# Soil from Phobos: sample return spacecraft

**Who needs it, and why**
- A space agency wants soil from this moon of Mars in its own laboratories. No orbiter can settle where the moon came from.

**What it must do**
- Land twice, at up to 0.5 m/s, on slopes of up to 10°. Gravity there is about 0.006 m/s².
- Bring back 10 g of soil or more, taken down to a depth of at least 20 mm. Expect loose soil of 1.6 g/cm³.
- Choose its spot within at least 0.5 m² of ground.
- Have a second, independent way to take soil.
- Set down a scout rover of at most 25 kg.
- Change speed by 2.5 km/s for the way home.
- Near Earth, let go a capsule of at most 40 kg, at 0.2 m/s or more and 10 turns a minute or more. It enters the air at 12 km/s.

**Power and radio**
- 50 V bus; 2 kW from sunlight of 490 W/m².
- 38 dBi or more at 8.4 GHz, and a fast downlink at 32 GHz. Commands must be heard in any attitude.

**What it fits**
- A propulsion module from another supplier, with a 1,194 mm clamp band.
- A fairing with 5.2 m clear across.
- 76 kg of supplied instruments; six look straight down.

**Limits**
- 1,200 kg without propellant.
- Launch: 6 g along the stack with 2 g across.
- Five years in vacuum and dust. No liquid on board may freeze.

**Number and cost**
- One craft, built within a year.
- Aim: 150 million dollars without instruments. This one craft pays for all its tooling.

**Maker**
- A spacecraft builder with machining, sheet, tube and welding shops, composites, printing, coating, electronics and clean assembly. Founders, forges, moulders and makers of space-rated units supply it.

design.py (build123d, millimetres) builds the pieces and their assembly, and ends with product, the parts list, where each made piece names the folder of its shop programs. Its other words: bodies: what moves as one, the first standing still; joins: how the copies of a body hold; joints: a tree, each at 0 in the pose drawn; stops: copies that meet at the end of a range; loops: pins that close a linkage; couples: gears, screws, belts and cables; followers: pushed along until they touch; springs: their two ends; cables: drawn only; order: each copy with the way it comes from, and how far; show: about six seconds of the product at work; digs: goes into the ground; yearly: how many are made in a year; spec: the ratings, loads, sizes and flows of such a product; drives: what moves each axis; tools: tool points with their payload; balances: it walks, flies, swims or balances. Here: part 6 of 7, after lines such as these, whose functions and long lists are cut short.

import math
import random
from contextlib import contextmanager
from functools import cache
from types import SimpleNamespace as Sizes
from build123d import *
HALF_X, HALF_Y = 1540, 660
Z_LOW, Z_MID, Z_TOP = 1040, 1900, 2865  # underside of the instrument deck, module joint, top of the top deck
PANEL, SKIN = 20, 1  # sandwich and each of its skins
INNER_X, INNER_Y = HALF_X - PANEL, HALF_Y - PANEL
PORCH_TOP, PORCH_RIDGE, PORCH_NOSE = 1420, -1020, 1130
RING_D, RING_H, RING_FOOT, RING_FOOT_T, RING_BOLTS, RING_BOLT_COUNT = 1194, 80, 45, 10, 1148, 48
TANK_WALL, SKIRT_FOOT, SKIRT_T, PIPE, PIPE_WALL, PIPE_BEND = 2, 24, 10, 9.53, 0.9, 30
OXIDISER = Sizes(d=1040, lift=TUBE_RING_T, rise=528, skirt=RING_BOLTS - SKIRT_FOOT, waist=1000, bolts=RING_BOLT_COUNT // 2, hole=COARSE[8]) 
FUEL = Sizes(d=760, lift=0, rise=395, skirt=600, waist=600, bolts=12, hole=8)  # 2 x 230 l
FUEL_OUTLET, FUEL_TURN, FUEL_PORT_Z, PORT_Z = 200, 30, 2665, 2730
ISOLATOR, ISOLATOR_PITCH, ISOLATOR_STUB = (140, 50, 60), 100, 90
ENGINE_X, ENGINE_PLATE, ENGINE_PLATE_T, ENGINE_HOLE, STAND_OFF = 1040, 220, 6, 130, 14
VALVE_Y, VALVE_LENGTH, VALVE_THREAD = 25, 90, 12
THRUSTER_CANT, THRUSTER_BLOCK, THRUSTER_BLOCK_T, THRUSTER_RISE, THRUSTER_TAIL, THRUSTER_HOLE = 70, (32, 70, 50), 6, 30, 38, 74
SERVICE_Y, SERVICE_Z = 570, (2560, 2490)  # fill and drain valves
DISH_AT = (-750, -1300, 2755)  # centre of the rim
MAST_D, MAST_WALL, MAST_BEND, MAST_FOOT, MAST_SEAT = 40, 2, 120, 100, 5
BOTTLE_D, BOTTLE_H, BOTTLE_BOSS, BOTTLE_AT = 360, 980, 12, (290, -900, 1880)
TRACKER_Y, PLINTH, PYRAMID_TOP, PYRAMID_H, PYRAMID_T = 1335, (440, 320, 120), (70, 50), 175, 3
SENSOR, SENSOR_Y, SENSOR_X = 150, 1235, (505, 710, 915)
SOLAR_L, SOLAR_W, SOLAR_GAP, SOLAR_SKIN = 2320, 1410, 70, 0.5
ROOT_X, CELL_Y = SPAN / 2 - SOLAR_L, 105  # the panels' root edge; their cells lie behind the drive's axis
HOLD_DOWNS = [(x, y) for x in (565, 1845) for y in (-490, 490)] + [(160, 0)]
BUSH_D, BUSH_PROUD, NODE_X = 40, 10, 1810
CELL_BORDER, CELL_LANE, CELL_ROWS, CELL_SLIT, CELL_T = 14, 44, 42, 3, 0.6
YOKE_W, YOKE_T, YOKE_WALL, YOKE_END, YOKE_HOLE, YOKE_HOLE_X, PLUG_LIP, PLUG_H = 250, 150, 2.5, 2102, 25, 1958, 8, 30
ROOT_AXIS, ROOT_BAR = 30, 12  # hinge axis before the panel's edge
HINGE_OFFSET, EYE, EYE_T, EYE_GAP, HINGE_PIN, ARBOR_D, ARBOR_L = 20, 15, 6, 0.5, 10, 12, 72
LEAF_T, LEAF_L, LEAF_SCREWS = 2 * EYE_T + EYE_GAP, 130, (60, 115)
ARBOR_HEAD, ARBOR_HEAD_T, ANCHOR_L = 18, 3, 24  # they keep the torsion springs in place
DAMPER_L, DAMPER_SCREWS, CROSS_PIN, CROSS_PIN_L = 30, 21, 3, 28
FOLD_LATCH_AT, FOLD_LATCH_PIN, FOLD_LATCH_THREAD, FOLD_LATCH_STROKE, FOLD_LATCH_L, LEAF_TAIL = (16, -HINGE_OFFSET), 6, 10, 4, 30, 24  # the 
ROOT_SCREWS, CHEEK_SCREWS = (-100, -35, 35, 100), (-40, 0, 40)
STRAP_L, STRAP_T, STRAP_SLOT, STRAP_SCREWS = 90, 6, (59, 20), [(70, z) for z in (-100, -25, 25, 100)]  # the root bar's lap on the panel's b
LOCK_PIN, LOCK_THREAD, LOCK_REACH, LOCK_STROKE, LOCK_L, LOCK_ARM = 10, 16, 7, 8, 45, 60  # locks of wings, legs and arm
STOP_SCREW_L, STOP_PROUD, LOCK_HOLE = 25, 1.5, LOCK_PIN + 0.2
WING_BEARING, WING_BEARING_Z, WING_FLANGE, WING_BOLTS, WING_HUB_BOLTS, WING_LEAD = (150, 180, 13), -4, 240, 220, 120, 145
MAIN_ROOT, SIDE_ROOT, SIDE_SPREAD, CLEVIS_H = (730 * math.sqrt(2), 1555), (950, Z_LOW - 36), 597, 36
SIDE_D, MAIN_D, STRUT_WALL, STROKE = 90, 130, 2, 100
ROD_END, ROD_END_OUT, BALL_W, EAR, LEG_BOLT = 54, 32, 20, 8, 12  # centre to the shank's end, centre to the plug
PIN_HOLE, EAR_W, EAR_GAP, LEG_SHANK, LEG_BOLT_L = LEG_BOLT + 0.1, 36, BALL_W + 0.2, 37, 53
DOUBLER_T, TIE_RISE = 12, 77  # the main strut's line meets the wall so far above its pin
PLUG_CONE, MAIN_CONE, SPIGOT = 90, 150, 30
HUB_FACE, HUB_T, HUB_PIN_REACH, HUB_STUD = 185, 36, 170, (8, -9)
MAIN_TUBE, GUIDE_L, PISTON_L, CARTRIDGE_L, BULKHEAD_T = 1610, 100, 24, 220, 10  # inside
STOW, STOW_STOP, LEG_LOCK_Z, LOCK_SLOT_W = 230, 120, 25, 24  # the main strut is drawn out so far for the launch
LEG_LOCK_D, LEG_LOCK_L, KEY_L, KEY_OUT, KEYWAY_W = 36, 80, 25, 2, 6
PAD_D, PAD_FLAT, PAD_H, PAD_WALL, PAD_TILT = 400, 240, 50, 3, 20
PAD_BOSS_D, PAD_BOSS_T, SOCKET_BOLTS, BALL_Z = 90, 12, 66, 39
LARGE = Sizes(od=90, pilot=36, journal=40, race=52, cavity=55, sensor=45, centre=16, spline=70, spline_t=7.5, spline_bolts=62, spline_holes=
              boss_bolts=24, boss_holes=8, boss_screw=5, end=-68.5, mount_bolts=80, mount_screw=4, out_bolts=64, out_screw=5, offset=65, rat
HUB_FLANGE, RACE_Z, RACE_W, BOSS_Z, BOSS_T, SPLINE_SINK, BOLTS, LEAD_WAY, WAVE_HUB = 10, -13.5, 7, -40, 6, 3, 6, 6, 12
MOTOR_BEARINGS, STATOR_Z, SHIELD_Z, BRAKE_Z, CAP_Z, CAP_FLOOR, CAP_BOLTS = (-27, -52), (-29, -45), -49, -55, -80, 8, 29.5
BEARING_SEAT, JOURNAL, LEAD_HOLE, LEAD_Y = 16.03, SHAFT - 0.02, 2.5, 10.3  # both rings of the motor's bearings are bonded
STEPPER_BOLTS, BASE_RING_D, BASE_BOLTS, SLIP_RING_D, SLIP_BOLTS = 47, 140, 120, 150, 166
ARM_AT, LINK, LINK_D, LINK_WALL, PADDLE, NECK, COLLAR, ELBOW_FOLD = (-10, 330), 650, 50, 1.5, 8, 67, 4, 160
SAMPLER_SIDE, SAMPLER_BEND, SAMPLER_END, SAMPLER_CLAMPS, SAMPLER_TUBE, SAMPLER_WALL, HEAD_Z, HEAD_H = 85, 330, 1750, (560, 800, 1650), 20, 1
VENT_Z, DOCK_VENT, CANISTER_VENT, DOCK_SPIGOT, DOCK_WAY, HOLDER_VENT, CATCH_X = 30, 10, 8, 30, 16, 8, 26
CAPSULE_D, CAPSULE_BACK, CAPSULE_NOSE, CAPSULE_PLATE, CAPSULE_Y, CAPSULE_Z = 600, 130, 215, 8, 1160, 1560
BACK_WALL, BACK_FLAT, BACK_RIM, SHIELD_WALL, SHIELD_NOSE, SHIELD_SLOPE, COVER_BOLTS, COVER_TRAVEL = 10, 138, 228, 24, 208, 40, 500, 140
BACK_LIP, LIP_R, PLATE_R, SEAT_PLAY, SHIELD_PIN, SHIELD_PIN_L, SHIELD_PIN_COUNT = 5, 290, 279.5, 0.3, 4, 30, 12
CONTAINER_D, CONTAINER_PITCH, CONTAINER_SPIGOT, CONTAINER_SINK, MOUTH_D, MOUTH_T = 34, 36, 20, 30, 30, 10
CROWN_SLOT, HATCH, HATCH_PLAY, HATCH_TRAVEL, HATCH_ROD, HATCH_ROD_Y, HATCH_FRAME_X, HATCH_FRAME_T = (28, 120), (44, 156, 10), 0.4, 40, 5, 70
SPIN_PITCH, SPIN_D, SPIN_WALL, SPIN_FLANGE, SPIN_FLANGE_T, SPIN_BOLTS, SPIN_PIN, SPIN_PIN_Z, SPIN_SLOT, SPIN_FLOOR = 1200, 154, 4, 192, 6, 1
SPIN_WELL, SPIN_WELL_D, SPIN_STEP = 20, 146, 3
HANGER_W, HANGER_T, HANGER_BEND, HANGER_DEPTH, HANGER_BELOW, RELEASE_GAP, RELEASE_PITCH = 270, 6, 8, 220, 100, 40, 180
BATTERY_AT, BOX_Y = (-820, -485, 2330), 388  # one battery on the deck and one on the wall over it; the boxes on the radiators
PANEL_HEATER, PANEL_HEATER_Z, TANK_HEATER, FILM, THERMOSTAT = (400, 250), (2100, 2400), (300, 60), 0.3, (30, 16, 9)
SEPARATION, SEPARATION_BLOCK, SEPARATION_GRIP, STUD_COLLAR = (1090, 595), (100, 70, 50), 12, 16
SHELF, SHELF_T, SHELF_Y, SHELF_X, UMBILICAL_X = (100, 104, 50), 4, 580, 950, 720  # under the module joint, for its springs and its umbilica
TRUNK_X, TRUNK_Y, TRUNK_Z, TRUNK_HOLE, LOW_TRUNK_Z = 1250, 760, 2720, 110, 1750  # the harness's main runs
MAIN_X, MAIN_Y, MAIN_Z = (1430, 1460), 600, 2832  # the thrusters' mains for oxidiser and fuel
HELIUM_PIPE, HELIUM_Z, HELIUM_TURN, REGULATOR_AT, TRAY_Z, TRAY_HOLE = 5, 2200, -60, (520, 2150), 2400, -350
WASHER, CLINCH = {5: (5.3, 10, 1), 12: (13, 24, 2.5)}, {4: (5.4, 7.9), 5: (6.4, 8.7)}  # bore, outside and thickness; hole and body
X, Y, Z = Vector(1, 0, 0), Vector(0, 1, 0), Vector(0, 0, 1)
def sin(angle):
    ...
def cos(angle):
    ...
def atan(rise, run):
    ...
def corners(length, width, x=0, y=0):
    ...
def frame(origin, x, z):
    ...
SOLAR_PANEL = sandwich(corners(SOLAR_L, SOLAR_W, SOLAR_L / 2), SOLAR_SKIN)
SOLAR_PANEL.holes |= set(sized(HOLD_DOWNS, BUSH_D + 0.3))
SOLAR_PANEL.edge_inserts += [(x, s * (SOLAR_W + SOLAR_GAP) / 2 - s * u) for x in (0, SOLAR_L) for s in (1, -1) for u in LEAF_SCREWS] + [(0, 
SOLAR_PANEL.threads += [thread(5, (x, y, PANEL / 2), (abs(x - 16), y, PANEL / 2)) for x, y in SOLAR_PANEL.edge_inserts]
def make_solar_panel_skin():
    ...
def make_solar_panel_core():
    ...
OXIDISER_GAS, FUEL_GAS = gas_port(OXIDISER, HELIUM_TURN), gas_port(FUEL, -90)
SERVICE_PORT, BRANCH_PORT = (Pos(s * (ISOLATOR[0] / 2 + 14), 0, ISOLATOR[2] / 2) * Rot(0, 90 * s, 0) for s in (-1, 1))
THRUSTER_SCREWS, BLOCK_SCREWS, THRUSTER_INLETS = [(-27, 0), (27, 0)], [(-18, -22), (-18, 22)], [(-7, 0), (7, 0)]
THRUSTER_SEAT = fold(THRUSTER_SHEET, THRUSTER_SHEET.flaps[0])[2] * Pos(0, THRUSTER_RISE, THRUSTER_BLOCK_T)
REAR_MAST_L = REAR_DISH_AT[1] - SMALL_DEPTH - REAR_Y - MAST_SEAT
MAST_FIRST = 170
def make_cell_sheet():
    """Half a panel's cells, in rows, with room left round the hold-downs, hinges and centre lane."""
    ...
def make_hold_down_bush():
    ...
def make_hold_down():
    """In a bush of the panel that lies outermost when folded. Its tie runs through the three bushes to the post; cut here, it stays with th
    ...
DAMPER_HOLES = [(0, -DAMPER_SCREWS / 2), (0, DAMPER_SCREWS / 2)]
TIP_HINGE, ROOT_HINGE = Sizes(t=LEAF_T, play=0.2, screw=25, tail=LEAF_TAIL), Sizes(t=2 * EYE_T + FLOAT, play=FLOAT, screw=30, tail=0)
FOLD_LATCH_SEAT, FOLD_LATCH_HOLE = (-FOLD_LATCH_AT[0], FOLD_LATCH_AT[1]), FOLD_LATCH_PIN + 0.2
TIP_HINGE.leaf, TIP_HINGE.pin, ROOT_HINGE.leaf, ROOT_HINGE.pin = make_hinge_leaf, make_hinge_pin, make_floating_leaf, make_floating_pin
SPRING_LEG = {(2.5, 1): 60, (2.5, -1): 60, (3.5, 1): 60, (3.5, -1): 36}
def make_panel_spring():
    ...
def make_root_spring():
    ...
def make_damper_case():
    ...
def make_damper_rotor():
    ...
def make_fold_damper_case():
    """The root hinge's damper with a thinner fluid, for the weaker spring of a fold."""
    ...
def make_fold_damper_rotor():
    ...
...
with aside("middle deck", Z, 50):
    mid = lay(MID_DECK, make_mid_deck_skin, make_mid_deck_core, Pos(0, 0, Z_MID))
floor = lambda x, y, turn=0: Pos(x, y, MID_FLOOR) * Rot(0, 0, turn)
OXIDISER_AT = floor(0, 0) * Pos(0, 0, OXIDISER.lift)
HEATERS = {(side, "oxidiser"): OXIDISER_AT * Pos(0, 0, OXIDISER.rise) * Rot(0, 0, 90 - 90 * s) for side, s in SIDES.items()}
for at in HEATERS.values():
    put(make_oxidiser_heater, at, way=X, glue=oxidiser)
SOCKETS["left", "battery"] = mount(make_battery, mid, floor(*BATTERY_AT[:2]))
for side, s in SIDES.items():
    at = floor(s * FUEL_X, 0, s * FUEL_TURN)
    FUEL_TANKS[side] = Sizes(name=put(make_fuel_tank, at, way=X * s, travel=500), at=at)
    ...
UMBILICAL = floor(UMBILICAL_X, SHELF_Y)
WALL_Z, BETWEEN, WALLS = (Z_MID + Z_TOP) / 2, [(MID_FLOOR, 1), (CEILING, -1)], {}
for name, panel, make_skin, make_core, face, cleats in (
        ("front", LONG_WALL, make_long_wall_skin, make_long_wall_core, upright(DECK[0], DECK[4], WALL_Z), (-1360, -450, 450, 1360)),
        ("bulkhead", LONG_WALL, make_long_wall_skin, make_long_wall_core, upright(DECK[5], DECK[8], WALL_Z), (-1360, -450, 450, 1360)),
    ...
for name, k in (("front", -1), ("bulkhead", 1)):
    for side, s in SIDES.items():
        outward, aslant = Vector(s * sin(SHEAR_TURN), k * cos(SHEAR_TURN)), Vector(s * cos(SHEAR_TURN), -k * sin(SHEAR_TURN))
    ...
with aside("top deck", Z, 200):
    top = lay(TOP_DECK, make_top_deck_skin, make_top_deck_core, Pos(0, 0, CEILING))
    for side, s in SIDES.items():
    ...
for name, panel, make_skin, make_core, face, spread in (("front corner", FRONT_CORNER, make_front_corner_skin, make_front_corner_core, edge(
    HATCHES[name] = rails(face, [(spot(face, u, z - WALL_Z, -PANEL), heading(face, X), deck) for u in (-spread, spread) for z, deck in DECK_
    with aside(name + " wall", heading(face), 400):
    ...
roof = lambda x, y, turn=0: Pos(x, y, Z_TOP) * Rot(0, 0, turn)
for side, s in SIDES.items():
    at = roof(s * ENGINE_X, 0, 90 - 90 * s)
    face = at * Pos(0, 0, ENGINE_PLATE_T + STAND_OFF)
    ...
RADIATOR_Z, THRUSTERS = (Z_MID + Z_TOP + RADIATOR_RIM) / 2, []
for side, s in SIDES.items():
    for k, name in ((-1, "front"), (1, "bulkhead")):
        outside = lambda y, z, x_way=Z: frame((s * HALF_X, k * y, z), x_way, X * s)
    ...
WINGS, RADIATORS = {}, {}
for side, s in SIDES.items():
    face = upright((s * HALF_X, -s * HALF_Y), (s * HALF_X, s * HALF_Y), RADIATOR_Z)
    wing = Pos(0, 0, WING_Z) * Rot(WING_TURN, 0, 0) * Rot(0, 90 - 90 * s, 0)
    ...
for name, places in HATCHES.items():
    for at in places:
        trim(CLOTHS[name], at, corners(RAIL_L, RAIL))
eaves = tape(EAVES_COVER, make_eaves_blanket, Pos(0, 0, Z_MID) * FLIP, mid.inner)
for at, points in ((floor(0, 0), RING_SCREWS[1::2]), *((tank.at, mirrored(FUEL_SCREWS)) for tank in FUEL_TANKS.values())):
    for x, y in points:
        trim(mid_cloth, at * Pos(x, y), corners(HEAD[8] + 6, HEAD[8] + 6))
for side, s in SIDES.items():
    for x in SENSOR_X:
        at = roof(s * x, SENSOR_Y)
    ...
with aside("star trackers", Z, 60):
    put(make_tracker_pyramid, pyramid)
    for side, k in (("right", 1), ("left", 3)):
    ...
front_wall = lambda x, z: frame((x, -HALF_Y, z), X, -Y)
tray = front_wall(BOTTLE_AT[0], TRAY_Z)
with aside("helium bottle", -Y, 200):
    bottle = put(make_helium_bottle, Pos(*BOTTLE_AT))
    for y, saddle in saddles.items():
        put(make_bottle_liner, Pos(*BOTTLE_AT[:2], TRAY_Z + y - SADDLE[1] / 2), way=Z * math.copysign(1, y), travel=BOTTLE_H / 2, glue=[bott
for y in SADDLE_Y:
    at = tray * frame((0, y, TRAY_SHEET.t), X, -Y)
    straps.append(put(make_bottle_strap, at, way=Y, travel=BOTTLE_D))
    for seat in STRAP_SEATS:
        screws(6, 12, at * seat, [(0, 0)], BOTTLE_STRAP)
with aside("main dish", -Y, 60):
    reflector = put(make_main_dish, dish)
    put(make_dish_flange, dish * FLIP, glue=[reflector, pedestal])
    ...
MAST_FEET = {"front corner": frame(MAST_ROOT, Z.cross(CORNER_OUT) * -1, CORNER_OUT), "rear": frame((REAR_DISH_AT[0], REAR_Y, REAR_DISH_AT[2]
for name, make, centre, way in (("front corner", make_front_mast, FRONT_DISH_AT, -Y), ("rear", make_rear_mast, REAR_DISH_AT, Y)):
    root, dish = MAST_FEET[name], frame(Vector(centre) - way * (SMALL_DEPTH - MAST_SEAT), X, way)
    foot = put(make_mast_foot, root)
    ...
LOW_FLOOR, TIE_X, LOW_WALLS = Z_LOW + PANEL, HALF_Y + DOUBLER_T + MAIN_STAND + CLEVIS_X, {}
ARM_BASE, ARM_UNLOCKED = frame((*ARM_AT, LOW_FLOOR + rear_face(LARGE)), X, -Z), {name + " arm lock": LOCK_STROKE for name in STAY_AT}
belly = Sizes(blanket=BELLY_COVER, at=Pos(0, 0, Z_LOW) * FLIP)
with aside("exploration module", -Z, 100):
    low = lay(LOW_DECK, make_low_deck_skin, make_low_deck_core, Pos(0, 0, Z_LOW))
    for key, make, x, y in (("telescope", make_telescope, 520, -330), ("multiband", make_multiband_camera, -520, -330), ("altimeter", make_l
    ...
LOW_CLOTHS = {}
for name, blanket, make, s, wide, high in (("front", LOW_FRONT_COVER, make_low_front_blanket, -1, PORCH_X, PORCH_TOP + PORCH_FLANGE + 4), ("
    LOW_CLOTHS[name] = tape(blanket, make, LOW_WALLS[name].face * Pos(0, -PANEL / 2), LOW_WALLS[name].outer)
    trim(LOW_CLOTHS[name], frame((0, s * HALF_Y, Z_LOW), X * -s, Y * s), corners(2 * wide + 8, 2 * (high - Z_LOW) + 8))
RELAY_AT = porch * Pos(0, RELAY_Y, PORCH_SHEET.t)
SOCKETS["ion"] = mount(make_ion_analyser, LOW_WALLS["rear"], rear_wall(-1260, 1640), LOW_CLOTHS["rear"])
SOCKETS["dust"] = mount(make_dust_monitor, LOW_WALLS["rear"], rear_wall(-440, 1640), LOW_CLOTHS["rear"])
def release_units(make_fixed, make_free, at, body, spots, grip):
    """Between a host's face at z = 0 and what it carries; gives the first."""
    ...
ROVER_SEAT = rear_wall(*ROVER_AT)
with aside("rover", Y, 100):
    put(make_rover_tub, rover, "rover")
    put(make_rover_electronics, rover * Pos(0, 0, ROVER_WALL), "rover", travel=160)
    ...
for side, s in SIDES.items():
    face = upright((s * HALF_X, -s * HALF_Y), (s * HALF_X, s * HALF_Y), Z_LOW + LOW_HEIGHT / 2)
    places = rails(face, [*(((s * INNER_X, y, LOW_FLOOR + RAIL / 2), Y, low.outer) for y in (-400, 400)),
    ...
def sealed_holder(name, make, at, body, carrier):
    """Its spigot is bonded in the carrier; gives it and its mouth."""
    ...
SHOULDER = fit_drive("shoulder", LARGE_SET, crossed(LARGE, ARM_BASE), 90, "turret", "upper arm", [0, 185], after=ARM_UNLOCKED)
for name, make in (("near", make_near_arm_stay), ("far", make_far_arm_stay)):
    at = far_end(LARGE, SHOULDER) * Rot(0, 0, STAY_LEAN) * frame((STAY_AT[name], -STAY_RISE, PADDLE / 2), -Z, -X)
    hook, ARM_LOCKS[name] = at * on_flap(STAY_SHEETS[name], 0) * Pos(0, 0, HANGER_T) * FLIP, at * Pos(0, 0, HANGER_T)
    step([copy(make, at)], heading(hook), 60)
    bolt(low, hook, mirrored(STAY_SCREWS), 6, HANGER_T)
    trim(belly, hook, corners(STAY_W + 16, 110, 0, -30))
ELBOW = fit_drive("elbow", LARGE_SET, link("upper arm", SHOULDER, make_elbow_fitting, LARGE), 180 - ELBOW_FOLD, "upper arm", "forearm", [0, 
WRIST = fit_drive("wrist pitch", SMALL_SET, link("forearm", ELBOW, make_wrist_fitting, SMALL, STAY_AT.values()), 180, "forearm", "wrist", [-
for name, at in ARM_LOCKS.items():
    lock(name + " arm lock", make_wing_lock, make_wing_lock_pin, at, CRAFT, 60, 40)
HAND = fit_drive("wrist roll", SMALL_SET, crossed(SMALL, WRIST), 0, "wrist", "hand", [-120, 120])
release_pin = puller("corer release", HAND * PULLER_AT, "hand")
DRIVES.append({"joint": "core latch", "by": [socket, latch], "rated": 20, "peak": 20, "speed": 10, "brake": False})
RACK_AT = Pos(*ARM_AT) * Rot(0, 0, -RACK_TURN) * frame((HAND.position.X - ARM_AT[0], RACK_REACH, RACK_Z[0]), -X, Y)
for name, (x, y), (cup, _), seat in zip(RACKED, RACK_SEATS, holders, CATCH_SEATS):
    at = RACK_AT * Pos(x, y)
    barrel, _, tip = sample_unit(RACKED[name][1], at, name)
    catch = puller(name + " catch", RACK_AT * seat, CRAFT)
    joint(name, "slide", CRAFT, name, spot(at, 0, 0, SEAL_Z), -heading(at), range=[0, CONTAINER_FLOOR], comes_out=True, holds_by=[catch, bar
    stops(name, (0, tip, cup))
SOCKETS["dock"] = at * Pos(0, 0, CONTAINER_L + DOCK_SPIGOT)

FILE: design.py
# ---- capsule
#
# The cover hangs on the return module, and the rest of the capsule on the cover

CAPSULE_SEAT = frame((HAND.position.X, CAPSULE_Y - RELEASE_GAP, CAPSULE_Z), -X, Y)
hanger, capsule = CAPSULE_SEAT * Pos(0, 0, -HANGER_T), CAPSULE_SEAT * Pos(0, 0, RELEASE_GAP)
put(make_capsule_hanger, hanger, way=-Y)
for k in (0, 1):
    bolt(mid, hanger * on_flap(HANGER_SHEET, k, 0), HANGER_SCREWS, 8, HANGER_T)
trim(eaves, Pos(HAND.position.X, CAPSULE_Y - RELEASE_GAP - HANGER_DEPTH / 2 - 10), corners(HANGER_W + 160, HANGER_DEPTH + 40))
put(make_capsule_socket, CAPSULE_SEAT * Pos(*CAPSULE_LINK_AT), travel=25)
under, over, hatch_floor = (capsule * Pos(0, 0, z) for z in (CAPSULE_BACK, CAPSULE_BACK + CAPSULE_PLATE, HATCH_FRAME_Z))
HATCH_DRIVE_AT = capsule * frame((HATCH_FRAME_X[1] + HATCH_FRAME_T, 0, HATCH_Z), Y, X)
with aside("capsule", Y, 100):
    back = put(make_back_shell, capsule, "capsule cover")
    collar = put(make_spin_collar, CAPSULE_SEAT, "capsule cover", -Z, glue=back)
    with aside("spin sleeve", -Y, 60):
        at = CAPSULE_SEAT * Pos(0, 0, -SPIN_WELL)
        spring(put(make_spin_spring, at, glue=put(make_spin_sleeve, CAPSULE_SEAT)), CRAFT, spot(at), "capsule cover", spot(at, 0, 0, SPIN_SPRING.fitted))
    for at in SPIN_PINS:
        put(make_spin_pin, CAPSULE_SEAT * at * Pos(0, 0, -7.5), "capsule cover", travel=20, press=collar)
    held = release_units(make_release_cup, make_release_cone, CAPSULE_SEAT, "capsule cover", CAPSULE_SPOTS, BACK_WALL)
    with aside("capsule front", Y, COVER_TRAVEL):
        middle = put(make_capsule_plate, under, "capsule")
        for k, (x, y) in enumerate(CONTAINERS):
            sealed_holder(f"sample container {k + 1}", make_sample_container, capsule * Pos(x, y, CONTAINER_SINK), "capsule", middle)
        put(make_parachute, under, "capsule", -Z, 140)
        screws(8, 20, over, RISER_SCREWS, 0, "capsule")
        step([copy(make_hatch_spacer, hatch_floor * Pos(x, y, HATCH_FRAME_T), "capsule") for x, y in HATCH_SCREWS], -Y, 110)
        with aside("hatch frame", -Y, 40):
            carrier = put(make_hatch_frame, hatch_floor, "capsule")
            put(make_capsule_plug, capsule * Pos(*CAPSULE_LINK_AT), "capsule", -Z, 20)
            nuts(10, hatch_floor * Pos(0, 0, HATCH_FRAME_T), [CAPSULE_LINK_AT], "capsule")
        step([copy(washer(5), hatch_floor * FLIP * Pos(x, y), "capsule") for x, y in HATCH_SCREWS], -Y, 10)
        screws(5, 100, hatch_floor * FLIP, HATCH_SCREWS, WASHER[5][2], "capsule")
        put(make_sample_hatch, capsule * Pos(0, 0, HATCH_Z), "sample hatch", -Z, 20)
        step([copy(make_hatch_rod, HATCH_DRIVE_AT * Pos(s * HATCH_ROD_Y, 0), "capsule", glue=carrier) for s in (1, -1)], heading(HATCH_DRIVE_AT), 120)
        by = step([copy(make_hatch_drive, HATCH_DRIVE_AT, "capsule"), copy(make_hatch_drive_rod, HATCH_DRIVE_AT, "sample hatch")], heading(HATCH_DRIVE_AT), HATCH_DRIVE_L)
        screws(3, 8, HATCH_DRIVE_AT * FLIP, mirrored(HATCH_DRIVE_SCREWS), HATCH_FRAME_T, "capsule")
        cover_bolts = [step([copy(make_cover_bolt, over * Pos(x, y), "capsule"), copy(make_cover_stud, over * Pos(x, y), "capsule cover")], Y, 30) for x, y in COVER_SCREWS]
        put(make_beacon, over, "capsule", glue=middle)
        nose = over * Pos(0, 0, CAPSULE_NOSE) * FLIP
        liner = put(make_shield_liner, nose, "capsule", -Z, 120, glue=middle)
        put(make_heat_shield, nose, "capsule", -Z, SHIELD_END + 10, glue=liner)
        for at in SHIELD_PINS:
            put(make_shield_pin, under * at * Pos(0, 0, -0.5), "capsule", travel=SHIELD_PIN_L + 5, glue=[middle, liner])
    nuts(6, under * Pos(0, 0, -BACK_WALL) * FLIP, mirrored(COVER_SCREWS), "capsule cover", 12)
nuts(10, hanger * FLIP, mirrored([*CAPSULE_SPOTS, CAPSULE_LINK_AT]), travel=35)
screws(5, 12, hanger * FLIP, SPIN_SCREWS, 0, room=35)
joint("capsule release", "screw", CRAFT, "capsule cover", spot(CAPSULE_SEAT, 0, 0, RELEASE_GAP / 2), Y, pitch=SPIN_PITCH, range=[0, SPIN_TURN], comes_out=True, holds_by=held)
stops("capsule release", (0, *held))
joint("cover release", "slide", "capsule cover", "capsule", spot(over, *COVER_SCREWS[0], 0), Y, range=[0, COVER_TRAVEL], comes_out=True, holds_by=cover_bolts[0], after={"capsule release": SPIN_TURN})
stops("cover release", (0, middle, back))
joint("sample hatch", "slide", "capsule", "sample hatch", spot(capsule, 0, HATCH_ROD_Y, HATCH_Z), heading(HATCH_DRIVE_AT), range=[0, HATCH_TRAVEL])
DRIVES.append({"joint": "sample hatch", "by": by, "rated": 80, "peak": 80, "speed": 4, "brake": False})

# ---- legs
#
# For the launch each main strut is drawn out and locked, and the legs hang within a circle of 4.4 m. The lock lets go, the spring swings the leg out, and the lock drops into its slot.


def rod_end(name, at, body, ball_body):
    """Screws a rod end with its jam nut into a strut's tip; the pin will lie along y."""
    with aside(name, heading(at), 30):
        step([copy(make_rod_end, at, body), copy(make_rod_end_ball, at, ball_body)], heading(at), 30)
        put(make_jam_nut, at * Pos(0, 0, -ROD_END_OUT), body, -Z, 30)


def pin(at, body):
    across = at * Rot(-90, 0, 0)
    behind = across * Pos(0, 0, -CLEVIS_W / 2) * FLIP
    put(make_pivot_bolt, across * Pos(0, 0, CLEVIS_W / 2), body, travel=LEG_BOLT_L + 2)
    put(washer(LEG_BOLT), behind, body, travel=18)
    nuts(LEG_BOLT, behind * Pos(0, 0, WASHER[LEG_BOLT][2]), [(0, 0)], body, 16)


def gas_sampler(at, strut, body):
    """On a side strut, whose frame has x level."""
    up = heading(at)
    clamps = [put(make_sampler_clamp, at * Pos(0, 0, z), body, travel=SIDE_LENGTH, glue=strut) for z in SAMPLER_CLAMPS]
    pipe = put(make_transfer_tube, frame(spot(at, SAMPLER_SIDE, 0, SAMPLER_END), up * up.Z - Z, -up), body, travel=400, glue=clamps)
    corner = spot(at, SAMPLER_SIDE, 0, SAMPLER_BEND)
    head = frame((corner.X, corner.Y, HEAD_Z), heading(at, X), Z)
    with aside("sampler head", -Z, 30):
        funnel = put(make_sampler_head, head, body, glue=pipe)
        for seat in JET_SEATS:
            put(make_gas_jet, head * seat, body, travel=20)
        put(make_sampler_skirt, head, body, -Z, 20, glue=funnel)
    supply = at * Pos(-SAMPLER_SIDE, 0, SAMPLER_CLAMPS[0] - 30)
    put(make_nitrogen_bottle, supply, body, travel=400, glue=clamps[:2])
    put(make_nitrogen_regulator, supply, body, -Z, 20)
    return Sizes(at=at, head=head, bottle=supply, body=body)


LEGS, MAIN_STRUTS = {"rear right": 45, "rear left": 135, "front left": 225, "front right": 315}, {}

for name, turn in LEGS.items():
    leg = Rot(0, 0, turn)
    hub, across, sx, sy = leg * HUB_AT, heading(leg, Y), math.copysign(1, cos(turn)), math.copysign(1, sin(turn))
    vee, outer, inner, pad = (f"{name} {part}" for part in ("side struts", "main strut", "piston", "pad"))
    sides = []
    for s in (1, -1):
        way = heading(hub * strut_frame(s))
        level = way.cross(Z).normalized()
        sides.append(Sizes(at=frame(hub.position, level * s, way), eye=frame(hub.position + way * SIDE_LENGTH, level.cross(way), way)))
        seat = frame((*tuple(sides[-1].eye.position)[:2], Z_LOW), level.cross(-Z), -Z)
        put(make_side_clevis, seat)
        bolt(low, seat, SIDE_CLEVIS_SCREWS, 8, CLEVIS_FOOT)
        if abs(seat.position.Y) < HALF_Y:
            trim(belly, seat, corners(150, 110))
    seat = frame((sx * TIE_X, sy * HALF_Y, MAIN_ROOT[1]), X * -sy, Y * sy)
    put(make_leg_doubler, seat)
    bolt(LOW_WALLS[name.split()[0]], seat, DOUBLER_SCREWS, 8, DOUBLER_T)
    trim(LOW_CLOTHS[name.split()[0]], seat, [(1.06 * x, 1.06 * y) for x, y in DOUBLER])
    seat = frame(spot(seat, 0, 0, DOUBLER_T), X * sx, Y * sy)
    put(make_main_clevis, seat * Pos(-CLEVIS_X, 0))
    screws(8, 18, seat, MAIN_CLEVIS_SCREWS, CLEVIS_FOOT)
    with aside(vee, -Z, 60):
        put(make_foot_hub, hub, vee)
        for k, side in enumerate(sides):
            put(make_strut_stud, side.at * Pos(0, 0, HUB_FACE + 24), vee, travel=20)
            with aside(f"{name} strut {k + 1}", heading(side.at), 30):
                start = HUB_FACE + PLUG_CONE
                strut = put(make_side_strut, side.at * Pos(0, 0, start), vee)
                put(make_strut_plug, side.at * Pos(0, 0, HUB_FACE), vee, -Z, glue=strut)
                put(make_strut_plug, side.at * Pos(0, 0, SIDE_LENGTH - ROD_END_OUT) * FLIP, vee, -Z, glue=strut)
                rod_end(f"{name} strut {k + 1} end", side.eye, vee, CRAFT)
            if name == "rear right" and k == 1:
                SAMPLER = gas_sampler(side.at, strut, vee)
        centre = leg * Pos(STUD_AT.X, 0, 0)
        with aside(pad, -Z, 20):
            bowl = put(make_footpad, centre, pad)
            boss = put(make_pad_boss, centre, pad, glue=bowl)
            ball = step([copy(make_ball_socket, centre * Pos(0, 0, BALL_Z), pad), copy(make_ball_stud, centre * Pos(0, 0, BALL_Z), vee)], Z, 30)
            screws(6, 16, centre, SOCKET_SCREWS, SOCKET_Z + 5, pad)
    for side in sides:
        pin(side.eye, CRAFT)
    way = heading(leg, Vector(MAIN_ROOT[0], 0, MAIN_ROOT[1]) - MAIN_PIN).normalized()
    main = frame(spot(leg, MAIN_PIN), across.cross(way), way)
    on = lambda z: main * Pos(0, 0, z)
    crush = PISTON_TOP - PISTON_L - CARTRIDGE_L
    with aside(outer, heading(main, X) * math.copysign(1, heading(main, X).Z), 80):
        barrel_tube = put(make_main_strut, on(ROD_END_OUT + MAIN_CONE), outer)
        bulkhead = put(make_bulkhead, on(crush), outer, travel=800, glue=barrel_tube)
        cartridge = put(make_crush_cartridge, on(crush), outer, travel=800, press=bulkhead)
        piston = put(make_piston, on(PISTON_TOP), inner, travel=500)
        rod = put(make_piston_tube, on(PISTON_TOP), inner, travel=500, glue=piston)
        spring(put(make_leg_spring, on(PISTON_TOP), outer, travel=800), inner, spot(on(PISTON_TOP)), outer, spot(on(GUIDE_Z - GUIDE_L)))
        guide = put(make_guide_bush, on(GUIDE_Z), outer, travel=600)
        for at in GUIDE_SCREWS:
            put(make_guide_screw, on(GUIDE_Z) * at, outer, travel=20)
        put(make_leg_key, on(GUIDE_Z) * LEG_KEY, outer, travel=KEY_L + 5)
        lock(name + " lock", make_leg_lock, make_leg_lock_pin, on(GUIDE_Z) * LEG_LOCK, outer, 1000, 1)
        put(make_strut_plug, on(MAIN_LENGTH - ROD_END_OUT) * FLIP, inner, -Z, glue=rod)
        rod_end(f"{name} upper end", on(MAIN_LENGTH), inner, CRAFT)
        put(make_absorber_cone, on(ROD_END_OUT), outer, -Z, glue=barrel_tube)
        rod_end(f"{name} lower end", main * FLIP, outer, vee)
    pin(main, vee)
    pin(on(MAIN_LENGTH) * Rot(0, 0, 180 * (across.Y * sy < 0)), CRAFT)
    MAIN_STRUTS[name] = Sizes(at=main, body=outer, sx=sx, sy=sy)
    joint(name + " swing", "hinge", CRAFT, vee, spot(leg, SIDE_ROOT[0], 0, SIDE_ROOT[1]), across)
    joint(name + " strut swing", "hinge", CRAFT, inner, spot(on(MAIN_LENGTH)), across)
    joint(name + " absorber", "slide", inner, outer, spot(on(GUIDE_Z)), way, range=[-STOW, STROKE], holds_by=[cartridge, piston], after={name + " lock": LOCK_STROKE})
    stops(name + " absorber", (-STOW, piston, guide), (STROKE, piston, bulkhead))
    LOOPS.append({"between": [outer, vee], "at": stood(main.position), "axis": stood(across)})
    joint(pad, "ball", vee, pad, spot(centre, 0, 0, BALL_Z), Z, range={"tilt": [-PAD_TILT, PAD_TILT], "lean": [-PAD_TILT, PAD_TILT], "turn": [-180, 180]}, holds_by=list(ball),
          after={name + " absorber": STROKE / 2})

# ---- wings
#
# For the launch the folded wings are turned up beside the propulsion module, and four ties a wing hold them on posts of that module. The knives cut the ties; the posts are dropped with the module.


def solar_panel(at, body):
    host = lay(SOLAR_PANEL, make_solar_panel_skin, make_solar_panel_core, at, body)
    step([copy(make_cell_sheet, at * Pos(0, 0, PANEL + CELL_T / 2) * Rot(turn, 0, 0), body, glue=host.outer) for turn in (0, 180)], heading(at), 30)
    host.bushes = step([copy(make_hold_down_bush, at * Pos(x, y), body, glue=host.outer) for x, y in HOLD_DOWNS], heading(at), 40)
    return host


def hinge_pin(hinge, at, inboard, outboard, make_spring, make_case, make_rotor):
    """The pin through an inboard eye at z = 0, with a spring or the damper on its arbor; gives the pin, and what holds the hinge."""
    coil = make_spring and put(make_spring, at, inboard, Y, 40)
    arbor = put(hinge.pin, at, outboard, -Z, ARBOR_L + 15 if coil else 25)
    if coil:
        wire = 3.5 if make_spring is make_root_spring else 2.5
        lean = PANEL / 2 - HINGE_OFFSET + wire / 2
        spring(coil, inboard, spot(at, -SPRING_LEG[wire, -1], lean, -4), outboard, spot(at, SPRING_LEG[wire, 1], lean, -19 * wire))
        return arbor, None
    damper = step([copy(make_case, at, inboard), copy(make_rotor, at, outboard, glue=arbor)], -heading(at), ARBOR_L + 5)
    screws(3, 35, at * FLIP, DAMPER_HOLES, DAMPER_L, inboard)
    return arbor, damper


def cross_pin(hinge, at, body, arbor, lug):
    put(make_cross_pin, at * Pos(-CROSS_PIN_L / 2, 0, hinge.t - EYE_T / 2) * Rot(0, 90, 0), body, -Z, 40, press=[arbor, lug])


def fold_latch(name, at, body):
    """Screwed into the leaf at z = 0 with its pin out, and its chamfer toward the tail that swings in."""
    seat = at * Pos(*FOLD_LATCH_SEAT) * FLIP * Rot(0, 0, atan(FOLD_LATCH_AT[0], -FOLD_LATCH_AT[1]))
    pair = step([copy(make_fold_latch, seat, body), copy(make_fold_latch_pin, seat, name)], heading(seat), 15)
    joint(name, "slide", body, name, spot(seat), heading(seat), range=[0, FOLD_LATCH_STROKE], holds_by=list(pair))
    FOLDS_UNLATCHED[name] = FOLD_LATCH_STROKE


FOLDS_UNLATCHED = {}
for side, wing in WINGS.items():
    w, out, yoke, middle = wing.frame, wing.out, side + " yoke", side + " middle panel"
    step([copy(make_slip_ring_stator, wing.at), copy(make_slip_ring_rotor, out, yoke)], heading(out), 70)
    bolt(RADIATORS[side], wing.at * Pos(0, 0, SLIP_Z), SLIP_STATOR_SCREWS, 5, 4)
    cable_hole(RADIATORS[side], wing.at * Pos(-WING_LEAD, 0), 30)
    with aside(side + " wing bearing", heading(out), 70):
        housing = put(make_wing_housing, wing.at)
        _, race = step([copy(make_wing_outer_race, wing.at, glue=housing), copy(make_wing_inner_race, out, yoke)], -heading(out), 60)
        put(make_wing_hub, out, yoke, press=race)
    bolt(RADIATORS[side], wing.at * Pos(0, 0, SLIP_Z), WING_SCREWS, 6, PADDLE)
    root = put(make_yoke_root, out, yoke)
    hold_on_hub(LARGE, out, yoke)
    screws(8, 20, out, WING_HUB_SCREWS, PLUG_LIP, yoke)
    screws(4, 35, out, SLIP_SCREWS, PLUG_LIP, yoke)
    beam = put(make_yoke, out * Pos(0, 0, PLUG_LIP), yoke, glue=root)
    put(grommet(YOKE_HOLE, YOKE_WALL), w * frame((YOKE_HOLE_X, YOKE_T / 2, 0), X, -Y), yoke, -Z, 10, glue=beam)
    # The cheeks' screws hold the end plug; with it off, a long driver reaches the screws in the drive's hub
    put(make_yoke_end, out * Pos(0, 0, YOKE_END + PLUG_LIP - YOKE_START) * FLIP, yoke, -Z)
    axis, cheeks = w * Pos(*ROOT_PIN, 0), []
    for s in (1, -1):
        cheeks.append(put(make_yoke_cheek, axis * Pos(0, 0, s * (YOKE_W + EYE_T) / 2 - EYE_T / 2), yoke, Z * s))
        screws(6, 20, axis * frame((CHEEK_BOLT_X, -ROOT_PIN[1], s * YOKE_W / 2), X, Z * s), [(0, y) for y in CHEEK_SCREWS], EYE_T, yoke)
    put(make_spring_anchor, axis * Pos(*ANCHOR, YOKE_W / 2 + EYE_T - ANCHOR_L), yoke, travel=ANCHOR_L + 4, press=cheeks[0])
    panel_at = lambda s: w * frame((ROOT_X, CELL_Y + PANEL, s * (SOLAR_W + SOLAR_GAP)), X, -Y)
    with aside(side + " wing panels", heading(w, X), 60):
        panel = solar_panel(panel_at(0), middle)
        bar = put(make_root_bar, axis, middle, -X, STRAP_L + 10)
        screws(5, 25, axis * frame((ROOT_AXIS, -HINGE_OFFSET, 0), Z, -X), [(z, 0) for z in ROOT_SCREWS], ROOT_BAR, middle)
        bolt(panel, axis * frame((ROOT_AXIS, NEAR_FACE, 0), X, Y), STRAP_SCREWS, 6, STRAP_T)
        stop_screws = [put(make_stop_screw, axis * at * Pos(0, 0, STOP_PROUD - STOP_SCREW_L) * FLIP, middle, travel=STOP_SCREW_L + 5) for at in STOP_SEATS]
        for s, fold_way, name in ((1, -Y, side + " front fold"), (-1, Y, side + " back fold")):
            body, line, later, holds = name + " panel", Vector(ROOT_X, CELL_Y + PANEL / 2, s * (SOLAR_W + SOLAR_GAP) / 2) + fold_way * HINGE_OFFSET, [], None
            for end, hinge, x, way, make_spring in (("root", ROOT_HINGE, 0, -X, make_panel_spring), ("tip", TIP_HINGE, SOLAR_L, X, None)):
                at = w * frame(line + X * x, fold_way.cross(way), way)
                inboard, outboard = (middle, body) if fold_way.cross(way).Z * s > 0 else (body, middle)
                with aside(f"{name} {end} hinge", heading(at), ARBOR_L + 10):
                    leaves = [put(hinge.leaf, at, inboard)]
                    if hinge.tail:
                        fold_latch(name + " latch", at, inboard)
                    arbor, holds = hinge_pin(hinge, at, inboard, outboard, make_spring, make_fold_damper_case, make_fold_damper_rotor)
                    leaves.append(put(hinge.leaf, at * Pos(0, 0, hinge.t) * Rot(0, 180, 0), outboard, -Z, 20))
                    cross_pin(hinge, at, outboard, arbor, leaves[1])
                feet = {inboard: [(-u, -HINGE_OFFSET) for u in LEAF_SCREWS], outboard: [(u, -HINGE_OFFSET) for u in LEAF_SCREWS]}
                screws(5, hinge.screw, at, feet[middle], hinge.t, middle)
                later.append((hinge, at, feet[body]))
            with aside(body, heading(w, Z * s), 200):
                leaf_panel = solar_panel(panel_at(s), body)
                if s > 0:
                    step([copy(make_hold_down, leaf_panel.at * Pos(x, y, -BUSH_PROUD), body, glue=bush) for (x, y), bush in zip(HOLD_DOWNS[:4], leaf_panel.bushes)], -heading(leaf_panel.at), 40)
                    wing.tied = leaf_panel
            for hinge, at, points in later:
                screws(5, hinge.screw, at, points, hinge.t, body)
            joint(name, "hinge", middle, body, spot(w, line + X * (SOLAR_L / 2)), heading(w, (Z * s).cross(fold_way)), range=[0, 180], holds_by=list(holds), after={name + " latch": FOLD_LATCH_STROKE})
            stops(name, (0, *leaves), (180, panel.bushes[-1], leaf_panel.bushes[-1]))
    wing.locks = {}
    for n, (at, make_spring) in enumerate(((axis * Pos(0, 0, YOKE_W / 2), make_root_spring), (axis * Pos(0, 0, -YOKE_W / 2) * Rot(0, 180, 0), None))):
        arbor, holds = hinge_pin(TIP_HINGE, at, yoke, middle, make_spring, make_damper_case, make_damper_rotor)
        cross_pin(TIP_HINGE, at, middle, arbor, bar)
        seat = wing.locks[f"{side} wing lock {n + 1}"] = at * Pos(0, -LOCK_ARM) * Rot(0, 180, 0)
        lock(f"{side} wing lock {n + 1}", make_wing_lock, make_wing_lock_pin, seat, yoke, 60, 40)
    folded_up = {f"{side} {end} fold{part}": to for end in ("front", "back") for part, to in ((" latch", FOLD_LATCH_STROKE), ("", 180))}
    joint(side + " root hinge", "hinge", yoke, middle, spot(axis), heading(axis), range=[0, 90], holds_by=list(holds), after={**folded_up, **dict.fromkeys(wing.locks, LOCK_STROKE)})
    stops(side + " root hinge", (0, stop_screws[0], cheeks[0]), (90, bar, cheeks[0]))

# ---------------------------------------------------------------- harness and plumbing
#
# Rails: array, 55 V 24 A a wing, through the slip rings to the two regulators; bus, 50 V 60 A, from regulators and batteries; instruments, 28 V 20 A, from the regulators' converters;
#        drives, 28 V 4 A a cage, from its power board, which the inhibit and the arming plug on the rear wall cut; 5 V 0.5 A on each drive board; rover, 12 V 5 A, from its own battery, charged at 28 V 1 A.
# Wing steppers and potentiometers: the upper cage's two drive boards, 1.5 A each.
# Arm motors, Hall sensors, thermistors, brakes and resolvers: the lower cage's five drive boards, by one 19-core cable a joint: 3 phases and 2 for the brake (AWG 24) to the board's J2;
#        5 for the Hall sensors, 2 for the thermistor, 3 screened pairs for the resolver (AWG 28) and the screens' drain to its J3. Each board has a brake output, and its comparator
#        limits the current: to 1.45 A in the large joints and 0.9 A in the wrist. Two joints at most draw their peak at once.
# Engine, thruster, isolation, helium and gas valves, pin pullers, core latch, sample hatch, separation nuts, release units, locks and knives: the valve driver;
#        those below the module joint through the umbilical, those on the wings through the slip rings. The capsule's leads stay within the return module.
# Heaters, 50 V 25 A in all, each behind its own thermostat and thermal fuse: the valve driver. Radiators 8 x 130 W (the lower four through the umbilical), tanks 4 x 25 W and mains 4 x 11 W have leads of their own;
#        those of the thrusters' and engines' valves take two cores of the valve's lead, and that of the capsule's battery two of its umbilical.
# Both computers are linked, and each reaches the recorder, the valve driver, both transponders, the aerial switch, all four wheels, the upper cage and the umbilical; the right one also the capsule.
# Gyros, trackers and sun sensors: the computer of their side. Instruments, relay radio and rover: the umbilical. Rover motors, leg catches and burn wires: the drivers in its service unit.

CABLES = []


def cable(d, *way, finish="white rubber"):
    """From point to point, each on the body last named, round every corner at four diameters."""
    points, body = [], CRAFT
    for item in way:
        if isinstance(item, str):
            body = item
        else:
            points.append((body, Vector(item)))
    legs = [b - a for (_, a), (_, b) in zip(points, points[1:])]
    through = [[points[0][0], stood(points[0][1]), stood(legs[0].normalized())]]
    for (body, corner), before, after in zip(points[1:], legs, legs[1:]):
        room = min(4.5 * d * max(0.5, math.tan(math.radians(before.get_angle(after) / 2))), 0.48 * before.length, 0.48 * after.length)
        through += [[body, stood(corner + leg.normalized() * room * s), stood(leg.normalized())] for leg, s in ((before, -1), (after, 1))]
    CABLES.append({"d": d, "finish": finish, "through": through + [[points[-1][0], stood(points[-1][1]), stood(legs[-1].normalized())]]})


def lead(socket, length=60):
    return [spot(socket), spot(socket, 0, 0, length)]


def loom(d, start, end, **more):
    """Between two leads of the return module, along the trunk: down each side and across the rear bay."""
    lane = len(CABLES)
    out, z = 10 * (lane % 7 - 3), TRUNK_Z + 10 * (lane // 7 % 7 - 3)
    corner = lambda p: Vector(math.copysign(TRUNK_X + out, p.X), TRUNK_Y + out, z)
    a, b = Vector(start[-1]), Vector(end[-1])
    taps = [Vector(p.X, TRUNK_Y + out, z) if p.Y > HALF_Y else Vector(corner(p).X, max(min(p.Y, 560), -560) if p.Y > -HALF_Y else -TRUNK_Y, z) for p in (a, b)]
    if (taps[0] - taps[1]).length < 120:
        return cable(d, *start, *end[::-1], **more)
    same_side = a.X * b.X > 0 and max(a.Y, b.Y) < HALF_Y
    cable(d, *start, taps[0], *(corner(p) for p in (a, b) if p.Y < HALF_Y and not same_side), taps[1], *end[::-1], **more)


def through(host, at, d):
    """A hole for cables; gives a point before it and one behind it, as the frame looks."""
    cable_hole(host, at, d)
    return [spot(at, 0, 0, 50), spot(at, 0, 0, -PANEL - 50)]


PLUG = {key: lead(socket) for key, socket in SOCKETS.items() if isinstance(socket, Location)}
UPPER_CAGE, LOWER_CAGE = ([lead(hole) for hole in SOCKETS[cage]] for cage in ("upper cage", "lower cage"))
DOWN = [*lead(UMBILICAL * Pos(0, 0, 35)), Vector(UMBILICAL_X, SHELF_Y, TRUNK_Z - 200)]
VALVE_DRIVER = PLUG["valve driver"]
loom(5, VALVE_DRIVER, DOWN)
loom(9, PLUG["right", "regulator"], PLUG["left", "regulator"])
loom(6, PLUG["right", "computer"], PLUG["left", "computer"])
loom(4, UPPER_CAGE[0], PLUG["upper arming"])
for board, (side, s) in zip(UPPER_CAGE[1:], SIDES.items()):
    for name in ("front", "bulkhead"):
        cable_hole(WALLS[name], Pos(s * TRUNK_X, 0, TRUNK_Z), TRUNK_HOLE)
    regulator, computer, wing = PLUG[side, "regulator"], PLUG[side, "computer"], WINGS[side]
    battery = PLUG[side, "battery"]
    loom(9, [*battery, battery[1] + Vector(-400, -30 * s, 0)], regulator)
    loom(6, PLUG[side, "stepper"], board)
    for end in (computer, UPPER_CAGE[0], DOWN, VALVE_DRIVER):
        loom(7, regulator, end)
    for end in (UPPER_CAGE[0], DOWN, VALVE_DRIVER, PLUG["recorder"], PLUG["aerial switch"], PLUG[side, "gyro"], *(PLUG[either, *key] for either in SIDES for key in (["transponder"], ["wheel", 0], ["wheel", 1]))):
        loom(5, computer, end)
    loom(6, PLUG[side, "transponder"], PLUG[side, "amplifier"])
    loom(5, computer, [*lead(SOCKETS[side, "tracker"] * FLIP, 45), spot(roof(0, TRACKER_Y - 100), 6 * s, 0, 50), spot(roof(0, TRACKER_Y - 100), 6 * s, 0, -70)])
    for x in SENSOR_X:
        loom(3, computer, lead(roof(s * x, SENSOR_Y) * FLIP, 70))
    for k in (-1, 1):
        loom(4, VALVE_DRIVER, lead(frame((s * ENGINE_X + k * VALVE_Y, 20, CEILING - 22), X, Y)))
        loom(3, VALVE_DRIVER, lead(floor(s * SEPARATION[0], k * SEPARATION[1]) * Pos(0, 0, 55)))
        loom(3, VALVE_DRIVER, lead(frame(spot(ISOLATORS[side, k].at, 0, 0, 40) - Z * ISOLATOR[1] / 2, X, -Z)))

    # Array power: from each panel over its hinge, through the yoke and the slip ring; the same cable takes the cores of locks and knives
    stator = [spot(wing.at, x, 0, z) for x, z in ((-SLIP_RING_D / 2, SLIP_LEAD_Z), (-WING_LEAD, SLIP_LEAD_Z), (-WING_LEAD, -150))]
    cable(8, *stator, (s * 1400, s * 240, 2470), (s * 1290, s * BOX_Y, 2440), *regulator[::-1])
    loom(4, VALVE_DRIVER, lead(frame(spot(wing.at, -WING_LEAD, 0, -100) - Y * 4, X, -Y), 150))
    back, slot = CELL_Y + PANEL + 4.5, -STRAP_SLOT[0]
    cable(8, side + " yoke", spot(wing.out, *YOKE_CABLE, SLIP_FACE), spot(wing.out, *YOKE_CABLE, 120), *(spot(wing.frame, *p) for p in ((YOKE_HOLE_X, 0, 0), (YOKE_HOLE_X, 130, 0), (ROOT_PIN[0] - 75, ROOT_PIN[1] + 18, slot))),
          side + " middle panel", *(spot(wing.frame, x, y, slot) for x, y in ((ROOT_PIN[0] - 5, ROOT_PIN[1] + 15), (ROOT_X + 15, back), (ROOT_X + 120, back))))
    for seat, k in zip(wing.locks.values(), (1, -1)):
        cable(3, side + " yoke", *lead(seat * Pos(0, 0, LOCK_L), 35), *(spot(wing.frame, x, 88, k * z) for x, z in ((YOKE_END + 15, 40), (YOKE_HOLE_X, 40), (YOKE_HOLE_X, 4))))
    for end, way, name in ((1, -1, "front"), (-1, 1, "back")):
        edges, axis = (end * SOLAR_W / 2, end * (SOLAR_W / 2 + SOLAR_GAP)), (CELL_Y + PANEL / 2 + way * HINGE_OFFSET, end * (SOLAR_W + SOLAR_GAP) / 2)
        cable(4, side + " middle panel", spot(wing.frame, ROOT_X + 200, CELL_Y + PANEL / 2, edges[0]), spot(wing.frame, ROOT_X + 220, *axis),
              f"{side} {name} fold panel", spot(wing.frame, ROOT_X + 380, *axis), spot(wing.frame, ROOT_X + 400, CELL_Y + PANEL / 2, edges[1]))
    ties = [Vector(380, 10 - SOLAR_W / 2), *(Vector(*HOLD_DOWNS[k]) for k in (0, 2, 3, 1))]
    for a, b in zip(ties, ties[1:]):
        way, head = (b - a).normalized(), -BUSH_PROUD - 7
        start = [a, a - Z * 20] if a is ties[0] else [a + way * run + Z * z for run, z in ((BUSH_D / 2, head), (50, head), (110, -2))]
        cable(3, wing.tied.body, *(spot(wing.tied.at, p) for p in start + [b - way * run + Z * z for run, z in ((110, -2), (50, head), (BUSH_D / 2, head))]))

# The capsule's four release units and its umbilical, through the deck above them
CAPSULE_HOLE = floor(HAND.position.X, 1000)
cable_hole(mid, CAPSULE_HOLE, 30)
for x, y in CAPSULE_SPOTS:
    tail, run = CAPSULE_SEAT * Pos(x, y, -34) * FLIP, 30 if y > 0 else 45
    aside_x = math.copysign(HANGER_W / 2 - 15, x) - x
    loom(3, VALVE_DRIVER, [*lead(tail, run), spot(tail, aside_x, -50, run), spot(tail, aside_x, y - 220, run), *(spot(CAPSULE_HOLE, -x / 20, y / 15, z) for z in (-PANEL - 40, 150))])

tail = CAPSULE_SEAT * Pos(*CAPSULE_LINK_AT, -20) * FLIP
for source, d, shift in ((VALVE_DRIVER, 4, -2.2), (PLUG["right", "computer"], 3, 2.2)):
    loom(d, source, [*lead(tail * Pos(shift, 0), 60), *(spot(CAPSULE_HOLE, -shift, 0, z) for z in (-PANEL - 60, 150))])

# Helium, from the bottle through the regulator to the three tanks
helium = lambda s, y, z: Vector(REGULATOR_AT[0] + s * make_helium_regulator.size[0] / 2, y - INNER_Y, REGULATOR_AT[1] + z)
inlet, low_z = Vector(BOTTLE_AT[0], 40 - INNER_Y, TRAY_Z + TRAY_HOLE), BOTTLE_AT[2] - BOTTLE_BOSS - 40


def feed_line(*way):
    """Titanium tube, welded at its ends and tees."""
    cable(HELIUM_PIPE, *way, finish="titanium")


cable_hole(WALLS["front"], tray * Pos(0, TRAY_HOLE), 20)
feed_line(Vector(BOTTLE_AT) - Z * 2, (*BOTTLE_AT[:2], low_z), (inlet.X, -HALF_Y - 35, low_z), (inlet.X, -HALF_Y - 35, inlet.Z), inlet, helium(-1, 40, -50) - X * 50, helium(-1, 40, -50))
feed_line(helium(-1, 55, 50), *lead(OXIDISER_AT * OXIDISER_GAS, 185)[::-1])
for side, s in SIDES.items():
    feed_line(helium(s, 22, 20), (s * 1200, 22 - INNER_Y, REGULATOR_AT[1] + 20), *lead(FUEL_TANKS[side].at * FUEL_GAS, 150)[::-1])
loom(4, VALVE_DRIVER, PLUG["helium"])

# The upper service valve of each post fills and drains a tank through its isolation valve's service port: oxidiser in front, fuel behind.
# The lower ones go to the helium panel: behind they vent the fuel tanks; in front, the right one fills the bottle and the left one vents the oxidiser tank.
for side, s in SIDES.items():
    for k in (-1, 1):
        tail, port = spot(SOCKETS[side, k, "service", 0]), lead(ISOLATORS[side, k].at * SERVICE_PORT)
        feed_line(tail, (port[1].X, tail.Y, tail.Z), *port[::-1])
        tail, port = spot(SOCKETS[side, k, "service", 1]), helium(s * (0.5 + 0.25 * k), 20, make_helium_regulator.size[1] / 2)
        z = tail.Z + 4 * k
        feed_line(tail, (s * (RING_D / 2 + 45 - 50 * (k - 1)), tail.Y, tail.Z), *[(s * (RING_D / 2 + 45), -SERVICE_Y + 60, z)] * (k > 0), *[(-400, port.Y, z)] * (s < 0), (port.X, port.Y, z), port)


# From the branch port of each isolation valve a main arches under the top deck from post to post, with a tee for each thruster
def heated_line(*way):
    """A feed line that is wound with heating tape of 3 W a metre and with foil, out to the thruster's valve."""
    cable(HELIUM_PIPE + 3, *way, finish="copper")


def thruster_way(thruster, x, y, tail, offset, inboard):
    """From a thruster's back, through the hole in its post and so far in."""
    start = thruster.at * THRUSTER_SEAT * Pos(x, y, -tail) * FLIP
    way = lead(start, (THRUSTER_HOLE + offset - spot(thruster.at.inverse() * start).X) / sin(THRUSTER_CANT))
    return [*way, Vector(SIDES[thruster.side] * inboard, way[1].Y, way[1].Z)]


for side, s in SIDES.items():
    own = [thruster for thruster in THRUSTERS if thruster.side == side]
    for thruster in own:
        loom(3, VALVE_DRIVER, thruster_way(thruster, 0, 9, 24, 9, MAIN_X[0] - 30))
    for n, k in enumerate((-1, 1)):
        x, ends = s * MAIN_X[n], []
        for thruster in own:
            way = sorted((thruster_way(thruster, *stub, THRUSTER_TAIL, 0, MAIN_X[n]) for stub in THRUSTER_INLETS), key=lambda way: abs(way[0].Y))[n]
            if thruster.lift:
                ends.append([*way, (x, thruster.end * MAIN_Y, way[-1].Z), (x, thruster.end * MAIN_Y, MAIN_Z)])
            else:
                heated_line(*way, (x, thruster.end * (MAIN_Y - HELIUM_PIPE / 2), way[-1].Z))
        heated_line(*ends[0], *ends[1][::-1])
        branch, z = lead(ISOLATORS[side, k].at * BRANCH_PORT, 50), PORT_Z - 110
        heated_line(*branch, (branch[1].X, k * (MAIN_Y - 45), z), (x, k * (MAIN_Y - 45), z), (x, k * (MAIN_Y - HELIUM_PIPE / 2), z))

# The heaters' leads; those of the oxidiser tank leave the central tube beside its pipes
for side, s in SIDES.items():
    for n in (0, 1):
        loom(3, VALVE_DRIVER, lead(HEATERS[side, "main", n] * frame((0, 0, THERMOSTAT[2] / 2), X, Y * -s) * Pos(0, 0, THERMOSTAT[1] / 2), 25) + [Vector(s * (MAIN_X[0] - 60), HEATERS[side, "main", n].position.Y, MAIN_Z - 25)])
    for z in PANEL_HEATER_Z:
        start = lead(HEATERS[side, "panel", z] * Pos(PANEL_HEATER[0] / 2 - THERMOSTAT[0], 0, THERMOSTAT[2]), 20 + (z < PANEL_HEATER_Z[1]) * 10)
        loom(3, VALVE_DRIVER, [*start, Vector(start[1].X, start[1].Y, TRUNK_Z - 60)])
    out = lambda size, key, more: spot(HEATERS[side, key], waist(size) + THERMOSTAT[2] + more, 0, 0)
    loom(3, VALVE_DRIVER, [out(FUEL, "fuel", 0), out(FUEL, "fuel", 40)])
    bend, z = out(OXIDISER, "oxidiser", 30), PORT_Z - PIPE / 2 - 1.5
    loom(2.5, VALVE_DRIVER, [out(OXIDISER, "oxidiser", 0), bend, Vector(bend.X, 0, z), Vector(s * (RING_D / 2 + 60), 0, z), Vector(s * (RING_D / 2 + 120), 300, z - 20)])

# Each amplifier sends and each transponder listens through its diplexer, and the switch joins either radio to any aerial
SWITCH, mast = PLUG["aerial switch"], MAST_FEET["front corner"]
for side in SIDES:
    loom(5, PLUG[side, "amplifier"], PLUG[side, "diplexer"])
    loom(4, PLUG[side, "diplexer"], PLUG[side, "transponder"])
    cable(5, *PLUG[side, "diplexer"], *SWITCH[::-1])
loom(7, SWITCH, [spot(SOCKETS["main", "aerial"]), Vector(DISH_AT[0], -500, DISH_AT[2]), Vector(-TRUNK_X + 100, -500, TRUNK_Z + 50)])
loom(5, SWITCH, [spot(SOCKETS["front corner", "aerial"]), spot(mast, 0, 0, MAST_SEAT + MAST_FIRST), spot(mast, 0, 0, -70), Vector(TRUNK_X - 50, -TRUNK_Y - 60, TRUNK_Z - 200)])
loom(5, SWITCH, lead(SOCKETS["rear", "aerial"], REAR_MAST_L + 90))
for name in ("front corner", "right corner", "left corner"):
    loom(5, SWITCH, PLUG[name, "low gain"])

# Each power board feeds its drive boards
for cage, count in ((UPPER_CAGE, 2), (LOWER_CAGE, 5)):
    for board in cage[1:count + 1]:
        cable(3, *cage[0], *board[::-1])

# In each joint drive the angle sensor's lead leaves by the spare hole of the circular spline, and the leads of motor and brake run to the socket in the cap
for drive in ACTUATORS:
    s, (plug_x, plug_z) = drive.size, drive.plug
    sensor, way = BOSS_Z + 1 - s.end, s.spline_bolts / 2
    cable(1.5, drive.body, *(spot(drive.at, x, 0, z) for x, z in ((s.cavity / 2 - 0.8, sensor), (way, sensor - 8), (way, plug_z), (plug_x, plug_z))))
    if drive.brake:
        cable(1.5, drive.body, *(spot(drive.at, 0, y, z) for y, z in ((LEAD_Y, STATOR_Z[1]), (LEAD_Y, BRAKE_Z - 13), (3, CAP_Z + CAP_FLOOR))))


def descent(to):
    """From the umbilical's plug to a point over this one."""
    start, z = SOCKETS["umbilical plug"] * Pos(8 * cos(50 * len(CABLES)), 8 * sin(50 * len(CABLES))), LOW_TRUNK_Z - 8 * (len(CABLES) % 8)
    return [spot(start), (start.position.X, start.position.Y, z), (to.X, to.Y, z)]


def below(d, *way, **more):
    cable(d, *descent(way[0]), *way, **more)


for key in ("telescope", "multiband", "altimeter", "infrared", "right camera", "left camera", "gamma", "radiation"):
    below(6, *PLUG[key][::-1])
below(7, *LOWER_CAGE[0][::-1])
cable(4, *LOWER_CAGE[0], *PLUG["lower arming"][::-1])
for key, make in (("ion", make_ion_analyser), ("dust", make_dust_monitor)):
    beside = SOCKETS[key] * Pos(-make.size[0] / 2 - 50, 0)
    hole = beside * Pos(0, 0, -make.size[2] - 8)
    below(5, through(LOW_WALLS["rear"], hole, 16)[1], spot(beside, 0, 0, 40), *lead(SOCKETS[key], 40)[::-1])
    trim(LOW_CLOTHS["rear"], hole, corners(70, 30, 10))
for (x, y), d in (*((spot_at, 3) for spot_at in ROVER_SPOTS), (ROVER_LINK_AT, 5)):
    below(d, *lead(ROVER_SEAT * Pos(x, y, -34) * FLIP, 60 + abs(x - 90) / 4)[::-1])
below(4, through(LOW_WALLS["front"], front_wall(0, PORCH_TOP - 90), 16)[1], *lead(RELAY_AT * FLIP, 92)[::-1])

# Each leg's lock, with a loop for the strut's travel
for name, strut in MAIN_STRUTS.items():
    hole = frame((strut.sx * TIE_X, strut.sy * HALF_Y, MAIN_ROOT[1] - 115), X, Y * strut.sy)
    trim(LOW_CLOTHS[name.split()[0]], hole, corners(30, 30))
    outside, inside = through(LOW_WALLS[name.split()[0]], hole, 16)
    below(3, inside + X * (80 * strut.sx), inside, outside, outside - Z * 380, strut.body, *lead(strut.at * Pos(0, 0, GUIDE_Z) * LEG_LOCK * Pos(0, 0, LEG_LOCK_L), 125)[::-1], finish="black rubber")

# The gas sampler's valve, its nitrogen lines, and the hose to the canister
bottle, hole = SAMPLER.bottle, Pos(1200, 480, Z_LOW) * FLIP
trim(belly, hole, corners(40, 40))

below(4, *through(low, hole, 16)[::-1], SAMPLER.body, *(spot(SAMPLER.at, 0, 58, z) for z in (SIDE_LENGTH - 360, SAMPLER_CLAMPS[0] - 68)), spot(bottle, 0, 58, -38), spot(bottle, 0, 16, -38), finish="black rubber")
stirring, driving = (SAMPLER.head * seat * Pos(0, 0, 16) for seat in JET_SEATS)
cable(4, SAMPLER.body, *lead(bottle * Pos(0, 0, REGULATOR_END) * FLIP, 35), spot(SAMPLER.at, -40, -65, SAMPLER_BEND + 80), spot(SAMPLER.at, 150, -65, SAMPLER_BEND + 80), spot(stirring, 45, 0, 110), *lead(stirring, 110)[::-1], finish="titanium")
cable(4, SAMPLER.body, *lead(driving, 30), spot(SAMPLER.head, 125, 0, 10), spot(stirring, 101, 0, 45), spot(stirring, 2, 0, 45), finish="titanium")
cable(SAMPLER_TUBE, SAMPLER.body, *lead(SAMPLER.at * Pos(SAMPLER_SIDE, 0, SAMPLER_END), 150), CRAFT, (HALF_X, 200, 780), *lead(SOCKETS["dock"], 190)[::-1], finish="black rubber")

# The rack's two catches
hole = frame((*tuple(spot(RACK_AT, CATCH_X + 95, 0, -75))[:2], Z_LOW), X, -Z)
trim(belly, hole, corners(40, 40))
under_deck, over_deck = through(low, hole, 16)
for seat, shift in zip(CATCH_SEATS, (-2, 2)):
    below(3, *(p + heading(RACK_AT, X) * shift for p in (over_deck, under_deck)), *lead(RACK_AT * seat * Pos(0, 0, 34), 41 + shift)[::-1], finish="black rubber")

# The arm: a flat coil round the base, then along the outside of each link, with a loop at each joint
ARM_HOLE, ARM_RUN = 165, 42
cable_hole(low, ARM_BASE * Pos(ARM_HOLE, 0), 44)
cable(6, *LOWER_CAGE[1], *PLUG["arm base"][::-1])
